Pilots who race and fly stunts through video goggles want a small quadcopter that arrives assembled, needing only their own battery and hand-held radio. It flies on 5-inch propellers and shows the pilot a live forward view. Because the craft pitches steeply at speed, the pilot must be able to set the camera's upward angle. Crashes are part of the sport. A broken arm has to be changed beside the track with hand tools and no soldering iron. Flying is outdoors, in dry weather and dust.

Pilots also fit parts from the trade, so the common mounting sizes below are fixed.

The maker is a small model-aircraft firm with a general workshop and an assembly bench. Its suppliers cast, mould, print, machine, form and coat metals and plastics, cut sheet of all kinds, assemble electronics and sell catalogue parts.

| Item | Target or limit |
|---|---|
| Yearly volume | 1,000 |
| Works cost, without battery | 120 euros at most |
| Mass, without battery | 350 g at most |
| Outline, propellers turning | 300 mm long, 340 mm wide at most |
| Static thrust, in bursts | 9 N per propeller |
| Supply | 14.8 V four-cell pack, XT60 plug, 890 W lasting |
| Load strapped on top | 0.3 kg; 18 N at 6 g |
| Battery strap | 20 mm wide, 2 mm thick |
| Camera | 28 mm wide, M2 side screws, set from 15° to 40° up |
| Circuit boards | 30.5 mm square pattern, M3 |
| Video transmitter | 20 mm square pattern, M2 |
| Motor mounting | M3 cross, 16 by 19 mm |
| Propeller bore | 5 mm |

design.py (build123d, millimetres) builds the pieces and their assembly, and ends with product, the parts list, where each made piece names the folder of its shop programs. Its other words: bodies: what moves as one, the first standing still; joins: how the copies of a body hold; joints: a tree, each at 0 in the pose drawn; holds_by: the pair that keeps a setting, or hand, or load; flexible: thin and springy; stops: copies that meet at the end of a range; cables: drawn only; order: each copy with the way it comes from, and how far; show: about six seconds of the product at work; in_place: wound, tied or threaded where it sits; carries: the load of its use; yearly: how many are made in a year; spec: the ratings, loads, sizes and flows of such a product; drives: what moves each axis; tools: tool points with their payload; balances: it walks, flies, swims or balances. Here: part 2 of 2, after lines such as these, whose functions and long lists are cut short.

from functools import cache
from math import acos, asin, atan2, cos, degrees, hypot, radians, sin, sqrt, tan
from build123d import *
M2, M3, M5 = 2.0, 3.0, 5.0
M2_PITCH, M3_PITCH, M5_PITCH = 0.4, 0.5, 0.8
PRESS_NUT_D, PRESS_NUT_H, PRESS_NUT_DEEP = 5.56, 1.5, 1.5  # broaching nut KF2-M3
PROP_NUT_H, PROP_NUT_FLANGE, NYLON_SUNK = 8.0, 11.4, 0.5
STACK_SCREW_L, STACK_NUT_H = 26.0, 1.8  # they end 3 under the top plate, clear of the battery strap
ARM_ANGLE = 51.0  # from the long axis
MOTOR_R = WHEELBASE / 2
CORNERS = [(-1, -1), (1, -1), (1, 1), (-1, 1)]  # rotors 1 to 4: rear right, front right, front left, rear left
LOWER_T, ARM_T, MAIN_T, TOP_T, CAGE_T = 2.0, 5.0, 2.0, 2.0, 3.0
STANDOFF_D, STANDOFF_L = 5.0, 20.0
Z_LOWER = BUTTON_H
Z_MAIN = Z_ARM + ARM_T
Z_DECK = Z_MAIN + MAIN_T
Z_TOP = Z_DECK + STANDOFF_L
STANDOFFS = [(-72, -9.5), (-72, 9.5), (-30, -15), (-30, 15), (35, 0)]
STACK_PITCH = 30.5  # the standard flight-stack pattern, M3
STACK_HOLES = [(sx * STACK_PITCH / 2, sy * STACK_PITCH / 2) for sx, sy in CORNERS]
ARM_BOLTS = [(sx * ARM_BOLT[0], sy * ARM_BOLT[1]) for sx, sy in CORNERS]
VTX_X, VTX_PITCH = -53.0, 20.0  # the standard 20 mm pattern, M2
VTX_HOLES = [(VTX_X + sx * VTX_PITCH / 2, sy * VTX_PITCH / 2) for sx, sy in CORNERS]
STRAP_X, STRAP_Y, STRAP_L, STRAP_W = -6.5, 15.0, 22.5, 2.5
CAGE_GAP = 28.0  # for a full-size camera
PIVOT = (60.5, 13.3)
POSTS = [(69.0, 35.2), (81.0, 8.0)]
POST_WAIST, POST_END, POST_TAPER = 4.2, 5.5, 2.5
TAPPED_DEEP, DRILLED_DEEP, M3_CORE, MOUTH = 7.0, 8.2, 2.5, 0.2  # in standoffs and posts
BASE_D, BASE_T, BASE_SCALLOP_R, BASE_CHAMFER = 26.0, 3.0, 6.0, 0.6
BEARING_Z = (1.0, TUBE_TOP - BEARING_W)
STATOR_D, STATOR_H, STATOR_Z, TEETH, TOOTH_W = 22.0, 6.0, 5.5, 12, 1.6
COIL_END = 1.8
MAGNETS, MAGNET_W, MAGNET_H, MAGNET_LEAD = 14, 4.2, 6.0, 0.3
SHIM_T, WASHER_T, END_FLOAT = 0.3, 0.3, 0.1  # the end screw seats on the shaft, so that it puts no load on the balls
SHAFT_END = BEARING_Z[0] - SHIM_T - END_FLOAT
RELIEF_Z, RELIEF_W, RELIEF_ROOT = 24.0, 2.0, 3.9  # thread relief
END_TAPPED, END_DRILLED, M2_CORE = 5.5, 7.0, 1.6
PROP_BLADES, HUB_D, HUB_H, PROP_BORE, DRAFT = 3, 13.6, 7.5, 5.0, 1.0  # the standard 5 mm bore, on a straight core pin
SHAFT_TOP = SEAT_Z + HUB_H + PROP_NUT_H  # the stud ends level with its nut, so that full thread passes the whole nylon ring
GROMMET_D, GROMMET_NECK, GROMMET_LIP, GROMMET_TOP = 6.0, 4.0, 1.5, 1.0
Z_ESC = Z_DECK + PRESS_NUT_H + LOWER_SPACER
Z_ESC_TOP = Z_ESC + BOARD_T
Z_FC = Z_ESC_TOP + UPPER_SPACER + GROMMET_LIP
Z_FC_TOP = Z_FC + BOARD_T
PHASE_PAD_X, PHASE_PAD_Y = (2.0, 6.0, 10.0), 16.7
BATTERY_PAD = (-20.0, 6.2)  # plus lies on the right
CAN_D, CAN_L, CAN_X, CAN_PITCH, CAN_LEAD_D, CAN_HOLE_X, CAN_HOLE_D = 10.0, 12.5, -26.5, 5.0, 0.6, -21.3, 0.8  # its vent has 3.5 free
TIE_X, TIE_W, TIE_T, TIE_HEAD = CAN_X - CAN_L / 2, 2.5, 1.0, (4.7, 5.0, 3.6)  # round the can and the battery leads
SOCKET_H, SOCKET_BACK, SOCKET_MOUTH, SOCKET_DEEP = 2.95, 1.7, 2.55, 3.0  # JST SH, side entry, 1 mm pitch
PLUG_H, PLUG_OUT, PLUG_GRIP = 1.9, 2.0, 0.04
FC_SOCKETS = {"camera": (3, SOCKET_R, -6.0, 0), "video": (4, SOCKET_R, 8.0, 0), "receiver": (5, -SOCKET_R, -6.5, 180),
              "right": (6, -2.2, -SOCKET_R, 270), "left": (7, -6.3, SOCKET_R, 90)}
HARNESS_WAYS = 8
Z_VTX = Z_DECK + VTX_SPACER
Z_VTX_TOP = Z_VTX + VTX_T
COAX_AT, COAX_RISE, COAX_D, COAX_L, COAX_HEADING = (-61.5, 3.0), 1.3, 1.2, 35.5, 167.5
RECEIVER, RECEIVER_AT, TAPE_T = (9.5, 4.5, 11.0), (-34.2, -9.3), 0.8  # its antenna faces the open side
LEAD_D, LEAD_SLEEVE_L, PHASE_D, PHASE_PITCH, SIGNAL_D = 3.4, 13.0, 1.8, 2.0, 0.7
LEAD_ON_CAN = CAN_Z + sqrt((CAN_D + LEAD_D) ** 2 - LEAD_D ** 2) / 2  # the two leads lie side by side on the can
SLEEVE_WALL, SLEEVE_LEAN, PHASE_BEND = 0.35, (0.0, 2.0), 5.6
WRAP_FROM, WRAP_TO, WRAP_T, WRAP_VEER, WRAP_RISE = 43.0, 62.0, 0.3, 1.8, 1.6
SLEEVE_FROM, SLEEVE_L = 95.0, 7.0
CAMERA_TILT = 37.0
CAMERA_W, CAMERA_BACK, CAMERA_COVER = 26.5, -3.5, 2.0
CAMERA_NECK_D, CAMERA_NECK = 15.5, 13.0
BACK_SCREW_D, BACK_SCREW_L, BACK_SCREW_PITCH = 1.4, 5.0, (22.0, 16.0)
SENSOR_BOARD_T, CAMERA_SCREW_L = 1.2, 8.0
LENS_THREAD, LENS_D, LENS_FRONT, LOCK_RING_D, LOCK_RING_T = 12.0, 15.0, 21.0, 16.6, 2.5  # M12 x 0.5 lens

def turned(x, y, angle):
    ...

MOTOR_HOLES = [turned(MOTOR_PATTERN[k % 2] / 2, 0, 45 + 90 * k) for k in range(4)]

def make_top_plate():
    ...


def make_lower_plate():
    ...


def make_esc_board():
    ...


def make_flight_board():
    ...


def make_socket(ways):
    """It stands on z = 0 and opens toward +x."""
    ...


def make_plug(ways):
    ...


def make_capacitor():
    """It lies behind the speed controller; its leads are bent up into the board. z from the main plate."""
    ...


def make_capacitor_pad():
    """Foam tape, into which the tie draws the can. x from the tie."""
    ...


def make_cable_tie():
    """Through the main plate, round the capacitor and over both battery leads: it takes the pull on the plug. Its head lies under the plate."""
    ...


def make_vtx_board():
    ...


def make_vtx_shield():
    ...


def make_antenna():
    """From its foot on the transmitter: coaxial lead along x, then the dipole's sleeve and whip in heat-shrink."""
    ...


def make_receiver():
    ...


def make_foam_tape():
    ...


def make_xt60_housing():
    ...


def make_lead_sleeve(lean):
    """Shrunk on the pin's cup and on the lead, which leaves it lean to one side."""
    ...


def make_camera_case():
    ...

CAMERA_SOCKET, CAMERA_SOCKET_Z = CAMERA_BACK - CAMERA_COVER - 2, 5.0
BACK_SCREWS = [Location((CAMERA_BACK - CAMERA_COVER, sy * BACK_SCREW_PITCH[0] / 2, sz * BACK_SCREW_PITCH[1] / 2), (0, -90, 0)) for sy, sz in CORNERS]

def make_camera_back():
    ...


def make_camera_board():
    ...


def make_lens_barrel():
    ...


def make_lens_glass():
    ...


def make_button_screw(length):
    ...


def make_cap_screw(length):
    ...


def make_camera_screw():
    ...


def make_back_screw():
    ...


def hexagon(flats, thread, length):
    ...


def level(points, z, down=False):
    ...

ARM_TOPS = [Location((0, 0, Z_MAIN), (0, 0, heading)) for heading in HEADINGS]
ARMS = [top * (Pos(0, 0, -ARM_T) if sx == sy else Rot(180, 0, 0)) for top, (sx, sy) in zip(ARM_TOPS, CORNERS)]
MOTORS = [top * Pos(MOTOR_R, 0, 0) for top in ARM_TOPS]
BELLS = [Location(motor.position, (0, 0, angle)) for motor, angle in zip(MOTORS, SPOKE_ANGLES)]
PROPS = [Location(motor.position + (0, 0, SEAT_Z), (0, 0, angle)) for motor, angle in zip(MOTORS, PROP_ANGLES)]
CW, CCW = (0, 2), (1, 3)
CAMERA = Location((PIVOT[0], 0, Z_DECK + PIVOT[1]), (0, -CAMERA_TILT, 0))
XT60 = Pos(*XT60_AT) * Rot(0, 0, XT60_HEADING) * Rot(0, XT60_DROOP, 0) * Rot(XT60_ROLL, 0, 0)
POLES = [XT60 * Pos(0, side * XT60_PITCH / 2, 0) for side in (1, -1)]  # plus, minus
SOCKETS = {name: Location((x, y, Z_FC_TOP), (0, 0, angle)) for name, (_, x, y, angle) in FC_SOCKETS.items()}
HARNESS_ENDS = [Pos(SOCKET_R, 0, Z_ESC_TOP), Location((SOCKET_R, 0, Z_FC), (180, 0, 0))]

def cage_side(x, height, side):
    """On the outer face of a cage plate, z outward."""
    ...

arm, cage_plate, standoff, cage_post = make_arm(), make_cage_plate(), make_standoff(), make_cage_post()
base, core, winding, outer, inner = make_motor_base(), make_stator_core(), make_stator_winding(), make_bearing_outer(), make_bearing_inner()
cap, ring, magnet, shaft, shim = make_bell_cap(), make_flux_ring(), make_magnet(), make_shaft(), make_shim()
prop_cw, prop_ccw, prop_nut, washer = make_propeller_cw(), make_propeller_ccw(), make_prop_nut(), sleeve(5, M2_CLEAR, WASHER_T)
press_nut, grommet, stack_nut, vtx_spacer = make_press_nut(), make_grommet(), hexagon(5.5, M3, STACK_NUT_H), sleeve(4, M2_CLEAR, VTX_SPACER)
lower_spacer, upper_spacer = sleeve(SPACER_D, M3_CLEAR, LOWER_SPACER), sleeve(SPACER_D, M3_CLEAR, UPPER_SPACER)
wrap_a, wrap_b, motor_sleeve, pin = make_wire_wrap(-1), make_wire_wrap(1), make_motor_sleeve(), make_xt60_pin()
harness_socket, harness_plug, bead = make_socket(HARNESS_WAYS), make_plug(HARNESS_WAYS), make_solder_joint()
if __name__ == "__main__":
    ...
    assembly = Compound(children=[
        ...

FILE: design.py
        Pos(0, 0, Z_LOWER) * make_lower_plate(),  # Lower plate-1
        Pos(0, 0, Z_TOP) * make_top_plate(),  # Top plate-1
        *[place * arm for place in ARMS],  # Arm
        *[Location((0, y, Z_DECK), (90, 0, 0)) * cage_plate for y in (-CAGE_GAP / 2, CAGE_GAP / 2 + CAGE_T)],  # Cage plate
        *[place * standoff for place in level(STANDOFFS, Z_DECK)],  # Standoff
        *[Location((x, CAGE_GAP / 2, Z_DECK + height), (90, 0, 0)) * cage_post for x, height in POSTS],  # Cage post
        *[place * press_nut for place in level(ARM_BOLTS + STACK_HOLES, Z_DECK)],  # Press nut
        *[place * make_button_screw(12) for place in level(ARM_BOLTS, Z_LOWER, True)],  # Arm screw
        *[place * make_button_screw(STACK_SCREW_L) for place in level(STACK_HOLES, Z_LOWER, True)],  # Stack screw
        *[place * make_button_screw(8) for place in level(STANDOFFS, Z_MAIN, True) + level(STANDOFFS, Z_TOP + TOP_T)],  # Standoff screw
        *[cage_side(*post, side) * make_button_screw(8) for side in (-1, 1) for post in POSTS],  # Post screw
        *[motor * place * make_button_screw(8) for motor in MOTORS for place in level(MOTOR_HOLES, -ARM_T, True)],  # Motor screw
        *[motor * base for motor in MOTORS],  # Motor base
        *[motor * core for motor in MOTORS],  # Stator core
        *[motor * winding for motor in MOTORS],  # Stator winding
        *[motor * Pos(0, 0, z) * outer for motor in MOTORS for z in BEARING_Z],  # Bearing outer ring
        *[motor * Pos(0, 0, z) * inner for motor in MOTORS for z in BEARING_Z],  # Bearing inner ring
        *[bell * cap for bell in BELLS],  # Bell cap
        *[bell * ring for bell in BELLS],  # Flux ring
        *[bell * Rot(0, 0, 360 * k / MAGNETS) * magnet for bell in BELLS for k in range(0, MAGNETS, 2)],  # Magnet
        *[bell * Rot(0, 0, 360 * k / MAGNETS) * magnet for bell in BELLS for k in range(1, MAGNETS, 2)],  # Reversed magnet
        *[BELLS[k] * shaft for k in CW],  # Left-hand shaft
        *[BELLS[k] * shaft for k in CCW],  # Right-hand shaft
        *[bell * Pos(0, 0, SHAFT_END) * shim for bell in BELLS],  # Shim
        *[bell * Pos(0, 0, SHAFT_END - WASHER_T) * washer for bell in BELLS],  # End washer
        *[bell * Location((0, 0, SHAFT_END - WASHER_T), (180, 0, 0)) * make_cap_screw(5) for bell in BELLS],  # End screw
        *[PROPS[k] * prop_cw for k in CW],  # Clockwise propeller
        *[PROPS[k] * prop_ccw for k in CCW],  # Anticlockwise propeller
        *[PROPS[k] * Pos(0, 0, HUB_H) * prop_nut for k in CW],  # Black prop nut
        *[PROPS[k] * Pos(0, 0, HUB_H) * prop_nut for k in CCW],  # Silver prop nut
        *[ARM_TOPS[k] * wrap_a for k in CW],  # Wire wrap A
        *[ARM_TOPS[k] * wrap_b for k in CCW],  # Wire wrap B
        *[top * motor_sleeve for top in ARM_TOPS],  # Motor lead sleeve
        *[place * lower_spacer for place in level(STACK_HOLES, Z_DECK + PRESS_NUT_H)],  # Lower spacer
        Pos(0, 0, Z_ESC) * make_esc_board(),  # Speed controller board-1
        *[Pos(sx * x, sy * PHASE_PAD_Y, Z_ESC_TOP) * bead for sx, sy in CORNERS for x in PHASE_PAD_X],  # Solder joint
        *[place * upper_spacer for place in level(STACK_HOLES, Z_ESC_TOP)],  # Upper spacer
        *[place * grommet for place in level(STACK_HOLES, Z_FC)],  # Grommet
        Pos(0, 0, Z_FC) * make_flight_board(),  # Flight controller board-1
        *[place * stack_nut for place in level(STACK_HOLES, Z_FC_TOP + GROMMET_TOP)],  # Stack nut
        *[place * harness_socket for place in HARNESS_ENDS],  # Harness socket
        *[place * harness_plug for place in HARNESS_ENDS],  # Harness plug
        SOCKETS["camera"] * make_socket(FC_SOCKETS["camera"][0]),  # Camera socket-1
        SOCKETS["camera"] * make_plug(FC_SOCKETS["camera"][0]),  # Camera plug-1
        SOCKETS["video"] * make_socket(FC_SOCKETS["video"][0]),  # Video socket-1
        SOCKETS["video"] * make_plug(FC_SOCKETS["video"][0]),  # Video plug-1
        SOCKETS["receiver"] * make_socket(FC_SOCKETS["receiver"][0]),  # Receiver socket-1
        SOCKETS["receiver"] * make_plug(FC_SOCKETS["receiver"][0]),  # Receiver plug-1
        SOCKETS["right"] * make_socket(FC_SOCKETS["right"][0]),  # Serial socket-1
        SOCKETS["left"] * make_socket(FC_SOCKETS["left"][0]),  # Accessory socket-1
        Pos(0, 0, Z_DECK) * make_capacitor(),  # Capacitor-1
        Pos(TIE_X, 0, Z_DECK) * make_capacitor_pad(),  # Capacitor pad-1
        Pos(TIE_X, 0, Z_DECK) * make_cable_tie(),  # Cable tie-1
        XT60 * make_xt60_housing(),  # XT60 housing-1
        *[pole * pin for pole in POLES],  # XT60 pin
        POLES[0] * make_lead_sleeve(SLEEVE_LEAN[0]),  # Red sleeve-1
        POLES[1] * make_lead_sleeve(SLEEVE_LEAN[1]),  # Black sleeve-1
        *[place * vtx_spacer for place in level(VTX_HOLES, Z_DECK)],  # Transmitter spacer
        *[place * hexagon(4, M2, 1.6) for place in level(VTX_HOLES, Z_MAIN, True)],  # Transmitter nut
        *[place * make_cap_screw(12) for place in level(VTX_HOLES, Z_VTX_TOP)],  # Transmitter screw
        Pos(VTX_X, 0, Z_VTX) * make_vtx_board(),  # Video transmitter-1
        Pos(VTX_X, 0, Z_VTX) * make_vtx_shield(),  # Transmitter shield-1
        Location((*COAX_AT, Z_VTX_TOP), (0, 0, COAX_HEADING)) * make_antenna(),  # Antenna-1
        Pos(*RECEIVER_AT, Z_DECK) * make_foam_tape(),  # Foam tape-1
        Pos(*RECEIVER_AT, Z_DECK + TAPE_T) * make_receiver(),  # Receiver-1
        CAMERA * make_camera_case(),  # Camera case-1
        CAMERA * make_camera_back(),  # Camera back-1
        *[CAMERA * place * make_back_screw() for place in BACK_SCREWS],  # Camera back screw
        CAMERA * make_camera_board(),  # Camera sensor board-1
        CAMERA * make_lens_barrel(),  # Lens barrel-1
        CAMERA * make_lens_glass(),  # Lens glass-1
        *[cage_side(*PIVOT, side) * make_camera_screw() for side in (-1, 1)],  # Camera screw
    ])


# ================================================================ wiring
UP, DOWN, LEFT, RIGHT, AHEAD, BEHIND = [0, 0, 1], [0, 0, -1], [0, 1, 0], [0, -1, 0], [1, 0, 0], [-1, 0, 0]


def point(place, x, y, z):
    return (place * Pos(x, y, z)).position


def cable(d, colour, points, ways, end_on="frame"):
    """A smooth run through points. ways: its direction at the first point (0), at the last (-1), and wherever else it is set."""
    points = [Vector(p) for p in points]
    along = [None, *[(c - b).normalized() + (b - a).normalized() for a, b, c in zip(points, points[1:], points[2:])], None]
    for k, way in ways.items():
        along[k] = Vector(way)
    bodies = ["frame"] * (len(points) - 1) + [end_on]
    return {"d": d, "finish": f"{colour} rubber",
            "through": [[body, [round(v, 2) for v in p], [round(v, 3) for v in way.normalized()]] for body, p, way in zip(bodies, points, along)]}


def phase_wire(corner, k):
    """From the winding along the arm, round the stack's corner post, and in between the boards to its pad. k = 0 runs nearest the post."""
    across, lying, high = (1 - k) * PHASE_PITCH, PHASE_D / 2 + 0.1, Z_ESC_TOP + 2.7
    on_arm = lambda u, v, z: (*turned(u, v, ARM_ANGLE), Z_MAIN + z)
    bend, pad, post = PHASE_BEND + k * PHASE_PITCH, PHASE_PAD_X[2 - k], STACK_PITCH / 2
    gate = (23.6 if CORNERS[corner][0] > 0 else 21.4) + k * PHASE_PITCH  # at the rear they keep inside the standoff
    points = [on_arm(MOTOR_R - 8.6, across, STATOR_Z - COIL_END - 0.7), *[on_arm(u, across, lying + 0.3) for u in (SLEEVE_FROM + SLEEVE_L, SLEEVE_FROM)],
              *[on_arm(u, across, lying) for u in (80, WRAP_FROM + 9)], on_arm(WRAP_FROM, across - WRAP_VEER + 0.2, lying + WRAP_RISE - 0.1),
              (25.8 + k * PHASE_PITCH, 25.5 - 0.3 * k, Z_DECK + 2.9), (gate, post + 0.4, high - 1.2), (gate - bend, post + 0.4 - bend, high),
              (pad + bend, post + 0.4 - bend, high), (pad, PHASE_PAD_Y, Z_ESC_TOP + PHASE_D / 2)]
    inward = turned(-1, 0, ARM_ANGLE)
    ways = {0: (*inward, -0.6), **dict.fromkeys((1, 2, 3, 4), (*inward, 0)), 7: (-0.1, -1, 0.3), 8: (-1, 0, 0), 9: (-1, 0, 0), -1: (0, 1, -0.3)}
    flip = lambda p: (CORNERS[corner][0] * p[0], CORNERS[corner][1] * p[1], p[2])
    return cable(PHASE_D, "black", [flip(p) for p in points], {n: flip(way) for n, way in ways.items()})


def battery_lead(pole, colour):
    """From its pad onto the capacitor and under the tie, over the transmitter, out between the tail's standoffs, and through its sleeve to its pin."""
    side, high, lean = (-1, 1)[pole], Z_VTX_TOP + 4, SLEEVE_LEAN[pole]
    tied = (TIE_X, side * LEAD_D / 2, Z_DECK + LEAD_ON_CAN)
    middle = [[(-44, -4.5, high + 0.4), (-56, -8.3, high), (-72, -5.1, high - 0.8), (-85, -6.2, 17.4)],
              [(-43.5, -0.6, high + 0.8), (-56, -4.6, high), (-72, -1.6, high - 0.2), (-85, -2.8, 19.2)]][pole]
    points = [(BATTERY_PAD[0] + 1, side * (BATTERY_PAD[1] - 2.2), Z_ESC_TOP + LEAD_D / 2), (CAN_X, side * 2.4, tied[2] - 0.1), tied, *middle,
              point(POLES[pole], -LEAD_SLEEVE_L, lean, 0), point(POLES[pole], -2, 0, 0)]
    ways = {0: (-1, -side * 0.4, 1.2), 1: (-1, -side * 0.2, 0.08), 2: BEHIND,
            -2: XT60.x_axis.direction - XT60.y_axis.direction * lean / (LEAD_SLEEVE_L - 4), -1: XT60.x_axis.direction}
    return cable(LEAD_D, colour, points, ways)


def plug_way(place, ways, k):
    return point(place, SOCKET_MOUTH + PLUG_OUT, k - (ways - 1) / 2, SOCKET_H / 2)


def harness_wire(k, colour):
    low, high = plug_way(HARNESS_ENDS[0], HARNESS_WAYS, k), plug_way(HARNESS_ENDS[1], HARNESS_WAYS, HARNESS_WAYS - 1 - k)
    centre, bend = (low + high) / 2 + (2.6, 0, 0), 2.3
    return cable(SIGNAL_D, colour, [low, centre - (0, 0, bend), centre + (bend, 0, 0), centre + (0, 0, bend), high], {0: AHEAD, 1: AHEAD, -2: BEHIND, -1: BEHIND})


def camera_wire(k, colour):
    start, y = plug_way(SOCKETS["camera"], 3, k), k - 1
    points = [start, start + (6, 0, -0.8), (35, y - 6.5, Z_DECK + 10), (43, y - 3.5, Z_DECK + 6), point(CAMERA, CAMERA_SOCKET, y, CAMERA_SOCKET_Z)]
    return cable(SIGNAL_D, colour, points, {0: AHEAD, -1: CAMERA.x_axis.direction}, "camera")


def video_wire(k, colour):
    """It loops to the right and back, crosses under the window, lies low on the board where the strap passes, and drops to the transmitter."""
    start, high, low, lane, back = plug_way(SOCKETS["video"], 4, k), Z_FC_TOP + 3.7, Z_FC_TOP + 2.3, 8.4 + 0.9 * k, 0.5 + k
    points = [start, start + (5.5, -0.5, -2), start + (8.8, -3, 0.1), (start.X + 5.5, back + 0.3, high), (start.X + 2, back + 0.4, high), (15 + 0.3 * k, back + 3.4, high),
              (8.5 + 0.3 * k, lane - 0.8, low + 0.6), (STRAP_X + STRAP_L / 2 - 1, lane, low), (STRAP_X - STRAP_L / 2, lane, low),
              (-32, lane - 2, low - 1.5), (-40, lane - 4.5, Z_VTX_TOP + 5), (VTX_X + 8.7, 2.6 + 1.2 * k, Z_VTX_TOP)]
    return cable(SIGNAL_D, colour, points, {0: AHEAD, 1: (1, -0.3, 0), 2: (0, -1, 1), 3: (-1, -0.25, 0), 7: BEHIND, 8: BEHIND, -1: (-0.4, 0, -1)})


def receiver_wire(k, colour):
    start, top = plug_way(SOCKETS["receiver"], FC_SOCKETS["receiver"][0], k), Z_DECK + TAPE_T + RECEIVER[2]
    y = RECEIVER_AT[1] + 0.8 * (1.5 - k)
    return cable(SIGNAL_D, colour, [start, (-26, (start.Y + y) / 2 - 0.6, start.Z), (RECEIVER_AT[0] + 2.5, y, top)], {0: BEHIND, -1: (-0.3, 0, -1)})


# ================================================================ product
def copies(name, numbers):
    return [f"{name}-{n}" for n in (range(1, numbers + 1) if isinstance(numbers, int) else numbers)]


def rotor_copies(k):
    """The copies of rotor k (0 to 3) by their job."""
    n, pair = k + 1, k // 2 + 1
    shaft, prop, nut = ("Left-hand shaft", "Clockwise propeller", "Black prop nut") if k in CW else ("Right-hand shaft", "Anticlockwise propeller", "Silver prop nut")
    return {"shaft": f"{shaft}-{pair}", "prop": f"{prop}-{pair}", "nut": f"{nut}-{pair}", "wrap": f"Wire wrap {'A' if k in CW else 'B'}-{pair}",
            "magnets": [copy for name in ("Magnet", "Reversed magnet") for copy in copies(name, range(k * MAGNETS // 2 + 1, n * MAGNETS // 2 + 1))],
            "outer": copies("Bearing outer ring", (2 * n - 1, 2 * n)), "inner": copies("Bearing inner ring", (2 * n - 1, 2 * n))}


def motor_joins(k):
    n, own = k + 1, rotor_copies(k)
    return [[f"Stator core-{n}", f"Motor base-{n}", "glue"],
            [own["shaft"], f"Bell cap-{n}", "press"],  # up to the collar, with retaining compound; it holds the shaft while the lock nut is run on or off
            [f"Flux ring-{n}", f"Bell cap-{n}", "glue"],  # retaining compound for 180 C, on the spigot and against the rim
            *[[ring, f"Motor base-{n}", "press"] for ring in own["outer"]],  # a light press against a shoulder, with retaining compound
            *[[magnet, f"{seat}-{n}", "glue"] for magnet in own["magnets"] for seat in ("Flux ring", "Bell cap")],  # in the bore and in the comb, so that they key the ring to the cap
            [own["wrap"], f"Arm-{n}", "glue"]]


def put(names, way=None, travel=30):
    return {"put": names if isinstance(names, list) else [names], **({"from": list(way), "travel": travel} if way else {})}


def motor_steps(k):
    n, own = k + 1, rotor_copies(k)
    # Once its glue has cured, each bell is balanced to G6.3 with a dab of epoxy putty inside the cap, which is not drawn
    bell = [put(f"Bell cap-{n}"), put(own["shaft"], DOWN), put(f"Flux ring-{n}", DOWN), put(own["magnets"], DOWN)]
    motor = [put(f"Motor base-{n}"), put([own["outer"][0], own["inner"][0]], DOWN), put([own["outer"][1], own["inner"][1]], UP),
             put([f"Stator core-{n}", f"Stator winding-{n}"], UP), {"group": f"bell {n}", "steps": bell}, put(f"@bell {n}", UP),
             put(f"Shim-{n}", DOWN), put(f"End washer-{n}", DOWN), put(f"End screw-{n}", DOWN)]
    return [{"group": f"motor {n}", "steps": motor}, put(f"@motor {n}", UP), put(copies("Motor screw", range(4 * k + 1, 4 * n + 1)), DOWN)]


def tilt_at(post, side):
    """The tilt at which the lens meets a cage post."""
    dx, dz = post[0] - PIVOT[0], post[1] - PIVOT[1]
    return round(degrees(atan2(dz, dx) + side * asin((LENS_D + POST_WAIST) / 2 / hypot(dx, dz))) - CAMERA_TILT, 1)


def thread(male, d, pitch, start, end):
    return {"male": male, "d": d, "pitch": pitch, "from": list(start), "to": list(end)}


def made(folder, material, finish, *threads):
    return {"folder": folder, "material": material, "finish": finish, **({"threads": list(threads)} if threads else {})}


def bought(name, material, finish, grams, *threads):
    return {"bought": name, "material": material, "finish": finish, "grams": grams, **({"threads": list(threads)} if threads else {})}


def pillar_threads(length):
    return thread(False, M3, M3_PITCH, (0, 0, 0), (0, 0, TAPPED_DEEP)), thread(False, M3, M3_PITCH, (0, 0, length), (0, 0, length - TAPPED_DEEP))


LAMINATE, CARBON = "phenolic laminate", "#2b2b2d plastic"
SHAFT_THREADS = thread(True, M5, M5_PITCH, (0, 0, RELIEF_Z + RELIEF_W), (0, 0, SHAFT_TOP)), thread(False, M2, M2_PITCH, (0, 0, SHAFT_END), (0, 0, SHAFT_END + END_TAPPED))
NUT_THREAD = thread(False, M5, M5_PITCH, (0, 0, 0), (0, 0, PROP_NUT_H - NYLON_SUNK))
STATOR = "wound brushless motor stator 2206, 12 teeth, 2300 KV, 16.8 V 30 A, three 20 AWG leads"
CAMERA_UNIT = "FPV camera, 28 mm, M12 lens 2.5 mm, 5 V 0.5 W"
VTX_UNIT = "5.8 GHz video transmitter module 200 mW, 20 x 20, 7 to 24 V 2 W"
XT60_UNIT = "XT60 battery plug, male, 60 A"
CAMERA_PARTS = ["Camera case-1", "Camera back-1", "Camera sensor board-1", "Lens barrel-1", "Lens glass-1", *copies("Camera back screw", 4)]
FC_SOCKET_COPIES = ["Camera socket-1", "Video socket-1", "Receiver socket-1", "Serial socket-1", "Accessory socket-1"]
TILT_RANGE = [tilt_at(POSTS[1], 1), tilt_at(POSTS[0], -1)]
ROTORS = ["rear right rotor", "front right rotor", "front left rotor", "rear left rotor"]
spin = lambda turns: {name: 360 * turns * (-1 if k in CW else 1) for k, name in enumerate(ROTORS)}

product = {
    "name": "5-inch FPV racing quadcopter",
    "yearly": 1000,
    "pieces": {
        "Main plate": made("main_plate", LAMINATE, CARBON),
        "Lower plate": made("lower_plate", LAMINATE, CARBON),
        "Top plate": made("top_plate", LAMINATE, CARBON),
        "Arm": made("arm", LAMINATE, CARBON),
        "Cage plate": made("cage_plate", LAMINATE, CARBON),
        "Standoff": made("standoff", "aluminium 6061-T6", "black anodised", *pillar_threads(STANDOFF_L)),
        "Cage post": made("cage_post", "aluminium 6061-T6", "black anodised", *pillar_threads(CAGE_GAP)),
        "Motor base": made("motor_base", "aluminium 7075-T6", "#4a4d50 anodised", *[thread(False, M3, M3_PITCH, (x, y, 0), (x, y, BASE_T)) for x, y in MOTOR_HOLES]),
        "Bell cap": made("bell_cap", "aluminium 7075-T6", "#4a4d50 anodised"),
        "Flux ring": made("flux_ring", "mild steel S235", "#3a3c3f paint"),
        # Left-hand shafts and black nuts have a left-hand M5, so that every nut tightens in use; "threads" lists no hand
        "Left-hand shaft": made("left_hand_shaft", "stainless steel 420", "stainless steel", *SHAFT_THREADS),
        "Right-hand shaft": made("right_hand_shaft", "stainless steel 420", "stainless steel", *SHAFT_THREADS),
        # The propellers are smoke-tinted and translucent
        "Clockwise propeller": made("clockwise_propeller", "PC", "#8e9088 plastic"),
        "Anticlockwise propeller": made("anticlockwise_propeller", "PC", "#8e9088 plastic"),
        "Speed controller board": made("speed_controller", "FR4", "black plastic"),
        "Flight controller board": made("flight_controller", "FR4", "#1d3a66 plastic"),
        "Stator core": bought(STATOR, "silicon steel", "#39452c paint", 6.5),
        "Stator winding": bought(STATOR, "copper", "copper", 4.5),
        "Magnet": bought("arc magnet N52H, 6 x 4.2 x 1.8, north inward, nickel plated", "neodymium", "nickel", 0.34),
        "Reversed magnet": bought("arc magnet N52H, 6 x 4.2 x 1.8, south inward, nickel plated", "neodymium", "nickel", 0.34),
        "Bearing outer ring": {"bought": "BEARING 684"},
        "Bearing inner ring": {"bought": "BEARING 684"},
        "Shim": bought("shim ring 4 x 5.6 x 0.3, brass", "brass", "brass", 0.03),
        "End washer": {"bought": "ISO7089 M2"},
        "End screw": {"bought": "ISO4762 M2x5"},
        "Black prop nut": bought("flanged nylon-insert lock nut M5, left-hand", "steel", "blackened steel", 2.0, NUT_THREAD),
        "Silver prop nut": bought("flanged nylon-insert lock nut M5, right-hand", "steel", "nickel", 2.0, NUT_THREAD),
        "Press nut": bought("broaching nut KF2-M3 for laminate, knurled shank", "steel", "tin", 0.27, thread(False, M3, M3_PITCH, (0, 0, PRESS_NUT_H), (0, 0, -PRESS_NUT_DEEP))),
        # Every steel screw that goes into metal takes thread lock, the end screws of the shafts too; the standard names leave it out
        "Arm screw": {"bought": "ISO7380 M3x12", "finish": "nickel"},
        "Stack screw": bought("button head screw M3 x 26, class 10.9, threaded to the head", "steel", "nickel", 1.3, thread(True, M3, M3_PITCH, (0, 0, 0), (0, 0, -STACK_SCREW_L))),
        "Standoff screw": {"bought": "ISO7380 M3x8", "finish": "blackened steel"},
        "Post screw": {"bought": "ISO7380 M3x8", "finish": "blackened steel"},
        "Motor screw": {"bought": "ISO7380 M3x8", "finish": "blackened steel"},
        "Transmitter nut": {"bought": "ISO4032 M2", "finish": "blackened steel"},
        "Transmitter screw": {"bought": "ISO4762 M2x12", "finish": "blackened steel"},
        # The camera's case is ABS, which anaerobic adhesives crack: its screws go in dry, and a nylon patch keeps them tight each time the tilt is set.
        "Camera screw": bought("button head screw M2 x 8, stainless, with nylon patch (DIN 267-28)", "stainless steel", "stainless steel", 0.2, thread(True, M2, M2_PITCH, (0, 0, 0), (0, 0, -CAMERA_SCREW_L))),
        "Stack nut": bought("thin hexagon nut M3, nylon", "nylon", "black plastic", 0.05, thread(False, M3, M3_PITCH, (0, 0, 0), (0, 0, STACK_NUT_H))),
        "Lower spacer": bought("round spacer M3 x 3, bore 3.2, outside 6, nylon", "nylon", "black plastic", 0.09),
        "Upper spacer": bought("round spacer M3 x 5, bore 3.2, outside 6, nylon", "nylon", "black plastic", 0.12),
        "Transmitter spacer": bought("round spacer M2 x 6, bore 2.2, outside 4, nylon", "nylon", "black plastic", 0.06),
        "Grommet": bought("damping grommet M3 for a 4 mm hole, silicone", "silicone", "black rubber", 0.08),
        "Wire wrap A": bought("adhesive cloth tape, 19 wide", "fabric", "#222224 rubber", 0.2),
        "Wire wrap B": bought("adhesive cloth tape, 19 wide", "fabric", "#222224 rubber", 0.2),
        "Motor lead sleeve": bought("heat-shrink sleeve 5 x 7", "rubber", "black rubber", 0.06),
        "Red sleeve": bought("heat-shrink sleeve 5 x 15, red", "rubber", "#e0452e rubber", 0.1),
        "Black sleeve": bought("heat-shrink sleeve 5 x 15, black", "rubber", "black rubber", 0.1),
        "XT60 housing": bought(XT60_UNIT, "nylon", "#f6dc4a plastic", 1.3),
        "XT60 pin": bought(XT60_UNIT, "brass", "gold", 1.1),
        "Capacitor": bought("electrolytic capacitor 470 uF 35 V, low ESR, 10 x 12.5", "aluminium", "black plastic", 1.6),
        "Capacitor pad": bought("double-sided foam tape, 1 thick", "foam", "black rubber", 0.02),
        "Cable tie": {**bought("cable tie 2.5 x 100, nylon, 80 N", "nylon", "black plastic", 0.3), "flexible": True},
        "Solder joint": bought("lead-free solder SAC305", "tin", "tin", 0.06),
        "Harness socket": bought("JST SH socket, 8 ways, side entry", "nylon", "#f1ecd8 plastic", 0.15),
        "Harness plug": bought("JST SH plug, 8 ways", "nylon", "white plastic", 0.08),
        "Camera socket": bought("JST SH socket, 3 ways, side entry", "nylon", "#f1ecd8 plastic", 0.07),
        "Camera plug": bought("JST SH plug, 3 ways", "nylon", "white plastic", 0.04),
        "Video socket": bought("JST SH socket, 4 ways, side entry", "nylon", "#f1ecd8 plastic", 0.09),
        "Video plug": bought("JST SH plug, 4 ways", "nylon", "white plastic", 0.05),
        "Receiver socket": bought("JST SH socket, 5 ways, side entry", "nylon", "#f1ecd8 plastic", 0.1),
        "Receiver plug": bought("JST SH plug, 5 ways", "nylon", "white plastic", 0.06),
        "Serial socket": bought("JST SH socket, 6 ways, side entry", "nylon", "#f1ecd8 plastic", 0.12),
        "Accessory socket": bought("JST SH socket, 7 ways, side entry", "nylon", "#f1ecd8 plastic", 0.13),
        "Video transmitter": bought(VTX_UNIT, "FR4", "#1c221e plastic", 2.6),
        "Transmitter shield": bought(VTX_UNIT, "steel", "nickel", 0.6),
        "Antenna": bought("5.8 GHz sleeve dipole antenna on a coaxial lead", "copper", "#2e2e30 rubber", 1.2),
        "Receiver": bought("2.4 GHz radio receiver module with ceramic antenna, in heat-shrink, 5 V 0.3 W", "FR4", "#303032 plastic", 0.8),
        "Foam tape": bought("double-sided foam tape, 0.8 thick", "foam", "black rubber", 0.02),
        "Camera case": bought(CAMERA_UNIT, "ABS", "#6a3585 plastic", 4.5, *[thread(False, M2, M2_PITCH, (0, side * CAGE_GAP / 2, 0), (0, side * 8.5, 0)) for side in (-1, 1)],
                              *[thread(False, BACK_SCREW_D, 0.3, point(place, 0, 0, -CAMERA_COVER), point(place, 0, 0, -BACK_SCREW_L)) for place in BACK_SCREWS],
                              thread(False, LENS_THREAD, 0.5, (4.5, 0, 0), (CAMERA_NECK, 0, 0))),
        "Camera back screw": bought(CAMERA_UNIT, "steel", "blackened steel", 0.06, thread(True, BACK_SCREW_D, 0.3, (0, 0, 0), (0, 0, -BACK_SCREW_L))),
        "Camera back": bought(CAMERA_UNIT, "ABS", "black plastic", 1.3),
        "Camera sensor board": bought(CAMERA_UNIT, "FR4", "green plastic", 1.7),
        "Lens barrel": bought(CAMERA_UNIT, "aluminium", "black plastic", 3.0, thread(True, LENS_THREAD, 0.5, (4.5, 0, 0), (CAMERA_NECK, 0, 0))),
        "Lens glass": bought(CAMERA_UNIT, "glass", "#2a2f45 plastic", 0.5),
    },
    "bodies": {
        "frame": ["Main plate-1"],
        **{name: [own["shaft"], own["prop"], own["nut"], *own["magnets"], *own["inner"], *[f"{piece}-{k + 1}" for piece in ("Bell cap", "Flux ring", "Shim", "End washer", "End screw")]]
           for k, name in enumerate(ROTORS) for own in [rotor_copies(k)]},
        "camera": CAMERA_PARTS + copies("Camera screw", 2),
    },

    "joins": [
        *[[nut, "Main plate-1", "press"] for nut in copies("Press nut", 8)],
        *[join for k in range(4) for join in motor_joins(k)],
        *[[part, "Speed controller board-1", "solder"] for part in ["Capacitor-1", "Harness socket-1", *copies("Solder joint", 12)]],
        ["Capacitor pad-1", "Main plate-1", "glue"], ["Capacitor-1", "Capacitor pad-1", "glue"], ["Cable tie-1", "Capacitor-1", "tie"], ["Cable tie-1", "Main plate-1", "tie"],
        *[[socket, "Flight controller board-1", "solder"] for socket in FC_SOCKET_COPIES + ["Harness socket-2"]],
        *[[f"{name} plug-{n}", f"{name} socket-{n}", "press"] for name, n in (("Harness", 1), ("Harness", 2), ("Camera", 1), ("Video", 1), ("Receiver", 1))],  # keyed, and held by friction lugs
        ["Red sleeve-1", "XT60 pin-1", "press"], ["Black sleeve-1", "XT60 pin-2", "press"],  # shrunk on by heat, over the soldered lead
        ["Antenna-1", "Video transmitter-1", "solder"], ["Foam tape-1", "Main plate-1", "glue"], ["Receiver-1", "Foam tape-1", "glue"],
    ],
    "joints": [
        *[{"name": name, "type": "hinge", "on": "frame", "moves": name, "at": list(point(motor, 0, 0, STATOR_Z)), "axis": UP} for name, motor in zip(ROTORS, MOTORS)],
        {"name": "camera tilt", "type": "hinge", "on": "frame", "moves": "camera", "at": list(CAMERA.position), "axis": RIGHT, "range": TILT_RANGE,
         "holds_by": ["Camera screw-1", "Cage plate-1"]},  # both side screws clamp; they are eased to set the tilt
    ],
    "stops": [{"joint": "camera tilt", "at": TILT_RANGE[0], "between": ["Lens barrel-1", "Cage post-2"]},
              {"joint": "camera tilt", "at": TILT_RANGE[1], "between": ["Lens barrel-1", "Cage post-1"]}],
    # 2300 rpm/V gives 4.15 mN m/A: 20 A lasting, 30 A in bursts. At 30 A the 5 x 4.5 propeller turns 21,000 rpm in still air and lifts 9 N;
    # it reaches 26,000 rpm as it unloads in fast flight.
    "drives": [{"joint": name, "by": [f"Stator core-{k + 1}", f"Flux ring-{k + 1}"], "rated": 0.08, "peak": 0.12, "speed": 156000, "brake": False} for k, name in enumerate(ROTORS)],
    "tools": [{"on": "Top plate-1", "at": [STRAP_X, 0, Z_TOP + TOP_T], "payload_kg": 0.3}],  # flight pack and action camera, which the pilot supplies and straps on
    "carries": [{"on": ["Top plate-1"], "newtons": 18}],  # the same at full thrust, 6 g
    "balances": True,
    # Rails: battery, 14.8 V (16.8 V full) from a four-cell pack, 60 A lasting and 120 A for seconds, by the XT60 and two 14 AWG leads to the speed controller;
    #   10 V 0.07 A for the gate drivers, and from it 3.3 V 0.06 A for the channel processors, from regulators on the speed controller;
    #   battery, 0.6 A, by the harness to the flight controller, which makes 5 V 0.5 A and from it 3.3 V 0.25 A.
    # Motors 1 to 4: one six-transistor bridge each on the speed controller, 20 A lasting and 30 A for ten seconds, by three 20 AWG wires; throttle and current reading by the harness.
    #   The bridges chop the battery, so that at 20 A in each motor the pack gives 60 A at most. A suppressor diode, the capacitor and a resistor at each gate keep the spikes under 30 V.
    # Camera: 5 V, ground and video from its socket. Transmitter: video, control, ground and battery from its socket. Receiver: 5 V, ground and serial pair.
    # Gyro and accelerometer are on the flight controller. There is no brake, encoder or stop button: the radio disarms, and the XT60 isolates.
    # As on all craft of this class there is no fuse: the flight controller reads the pack's voltage and current, and warns the pilot.
    # The antenna's coaxial lead is drawn as part of the antenna, and a lead's copper and insulation as one
    "cables": [
        *[phase_wire(corner, k) for corner in range(4) for k in range(3)],
        battery_lead(0, "#e0452e"), battery_lead(1, "black"),
        *[harness_wire(k, colour) for k, colour in enumerate(["red", "black", "yellow", "green", "white", "white", "white", "white"])],
        *[camera_wire(k, colour) for k, colour in enumerate(["red", "black", "yellow"])],
        *[video_wire(k, colour) for k, colour in enumerate(["white", "green", "black", "red"])],
        *[receiver_wire(k, colour) for k, colour in enumerate(["red", "black", "yellow", "white"])],
    ],
    "order": [
        put("Main plate-1"), put(copies("Press nut", 8), UP),
        *[put(arm, DOWN) for arm in copies("Arm", 4)], put("Lower plate-1", DOWN), put(copies("Arm screw", 4), DOWN), put(copies("Stack screw", 4), DOWN, 40),
        put(copies("Standoff", 5), UP), put(copies("Standoff screw", 5), DOWN),
        *[step for k in range(4) for step in motor_steps(k)],
        {"put": copies("Motor lead sleeve", 4), "in_place": "threaded"}, {"put": [rotor_copies(k)["wrap"] for k in range(4)], "in_place": "wound"},
        put(copies("Lower spacer", 4), UP), put("Capacitor pad-1", UP),
        {"group": "speed controller", "steps": [put("Speed controller board-1"), put("Harness socket-1", UP), put("Capacitor-1", DOWN), put("Harness plug-1", AHEAD)]},
        put("@speed controller", UP), put(copies("Solder joint", 12), UP),
        {"group": "battery plug", "steps": [put(["XT60 housing-1", "XT60 pin-1", "XT60 pin-2"]), put(["Red sleeve-1", "Black sleeve-1"], -XT60.x_axis.direction)]},
        put("@battery plug", BEHIND), {"put": ["Cable tie-1"], "in_place": "tied"},
        put("Foam tape-1", UP), put("Receiver-1", UP), put(copies("Upper spacer", 4), UP),
        {"group": "flight controller", "steps": [put("Flight controller board-1"), put(FC_SOCKET_COPIES, UP), put("Harness socket-2", DOWN), put(copies("Grommet", 4), UP)]},
        put("@flight controller", UP), put(copies("Stack nut", 4), UP),
        put("Harness plug-2", AHEAD, 6), put(["Camera plug-1", "Video plug-1"], AHEAD, 6), put("Receiver plug-1", BEHIND, 6),
        {"group": "transmitter", "steps": [put(["Video transmitter-1", "Transmitter shield-1"]), put("Antenna-1", UP)]},
        put(copies("Transmitter spacer", 4), UP), put("@transmitter", UP), put(copies("Transmitter screw", 4), UP), put(copies("Transmitter nut", 4), DOWN),
        {"group": "cage", "steps": [put("Cage plate-1"), put(copies("Cage post", 2), LEFT), put(copies("Post screw", 2), RIGHT), put(CAMERA_PARTS, LEFT, 40), put("Camera screw-1", RIGHT)]},
        {"put": ["@cage"], "path": [[0, -5, 0], [40, 0, 0]]}, {"put": ["Cage plate-2"], "path": [[0, 5, 0], [60, 0, 0]]}, put(copies("Post screw", (3, 4)) + ["Camera screw-2"], LEFT),
        put("Top plate-1", UP), put(copies("Standoff screw", range(6, 11)), UP),
        put([rotor_copies(k)["prop"] for k in range(4)], UP), put([rotor_copies(k)["nut"] for k in range(4)], UP),
    ],
    "show": [
        {"move": {"camera tilt": TILT_RANGE[0] + 2}, "seconds": 1}, {"move": {"camera tilt": 0}, "seconds": 1},
        {"move": spin(1), "seconds": 1.5}, {"move": spin(7), "seconds": 3, "steady": True},
    ],
    "spec": {
        "grams": 310,
        "volts": 14.8,
        "watts": 890,
        "loads": [{"on": base, "newtons": 9, "way": UP} for base in copies("Motor base", 4)],  # full thrust
    },
}
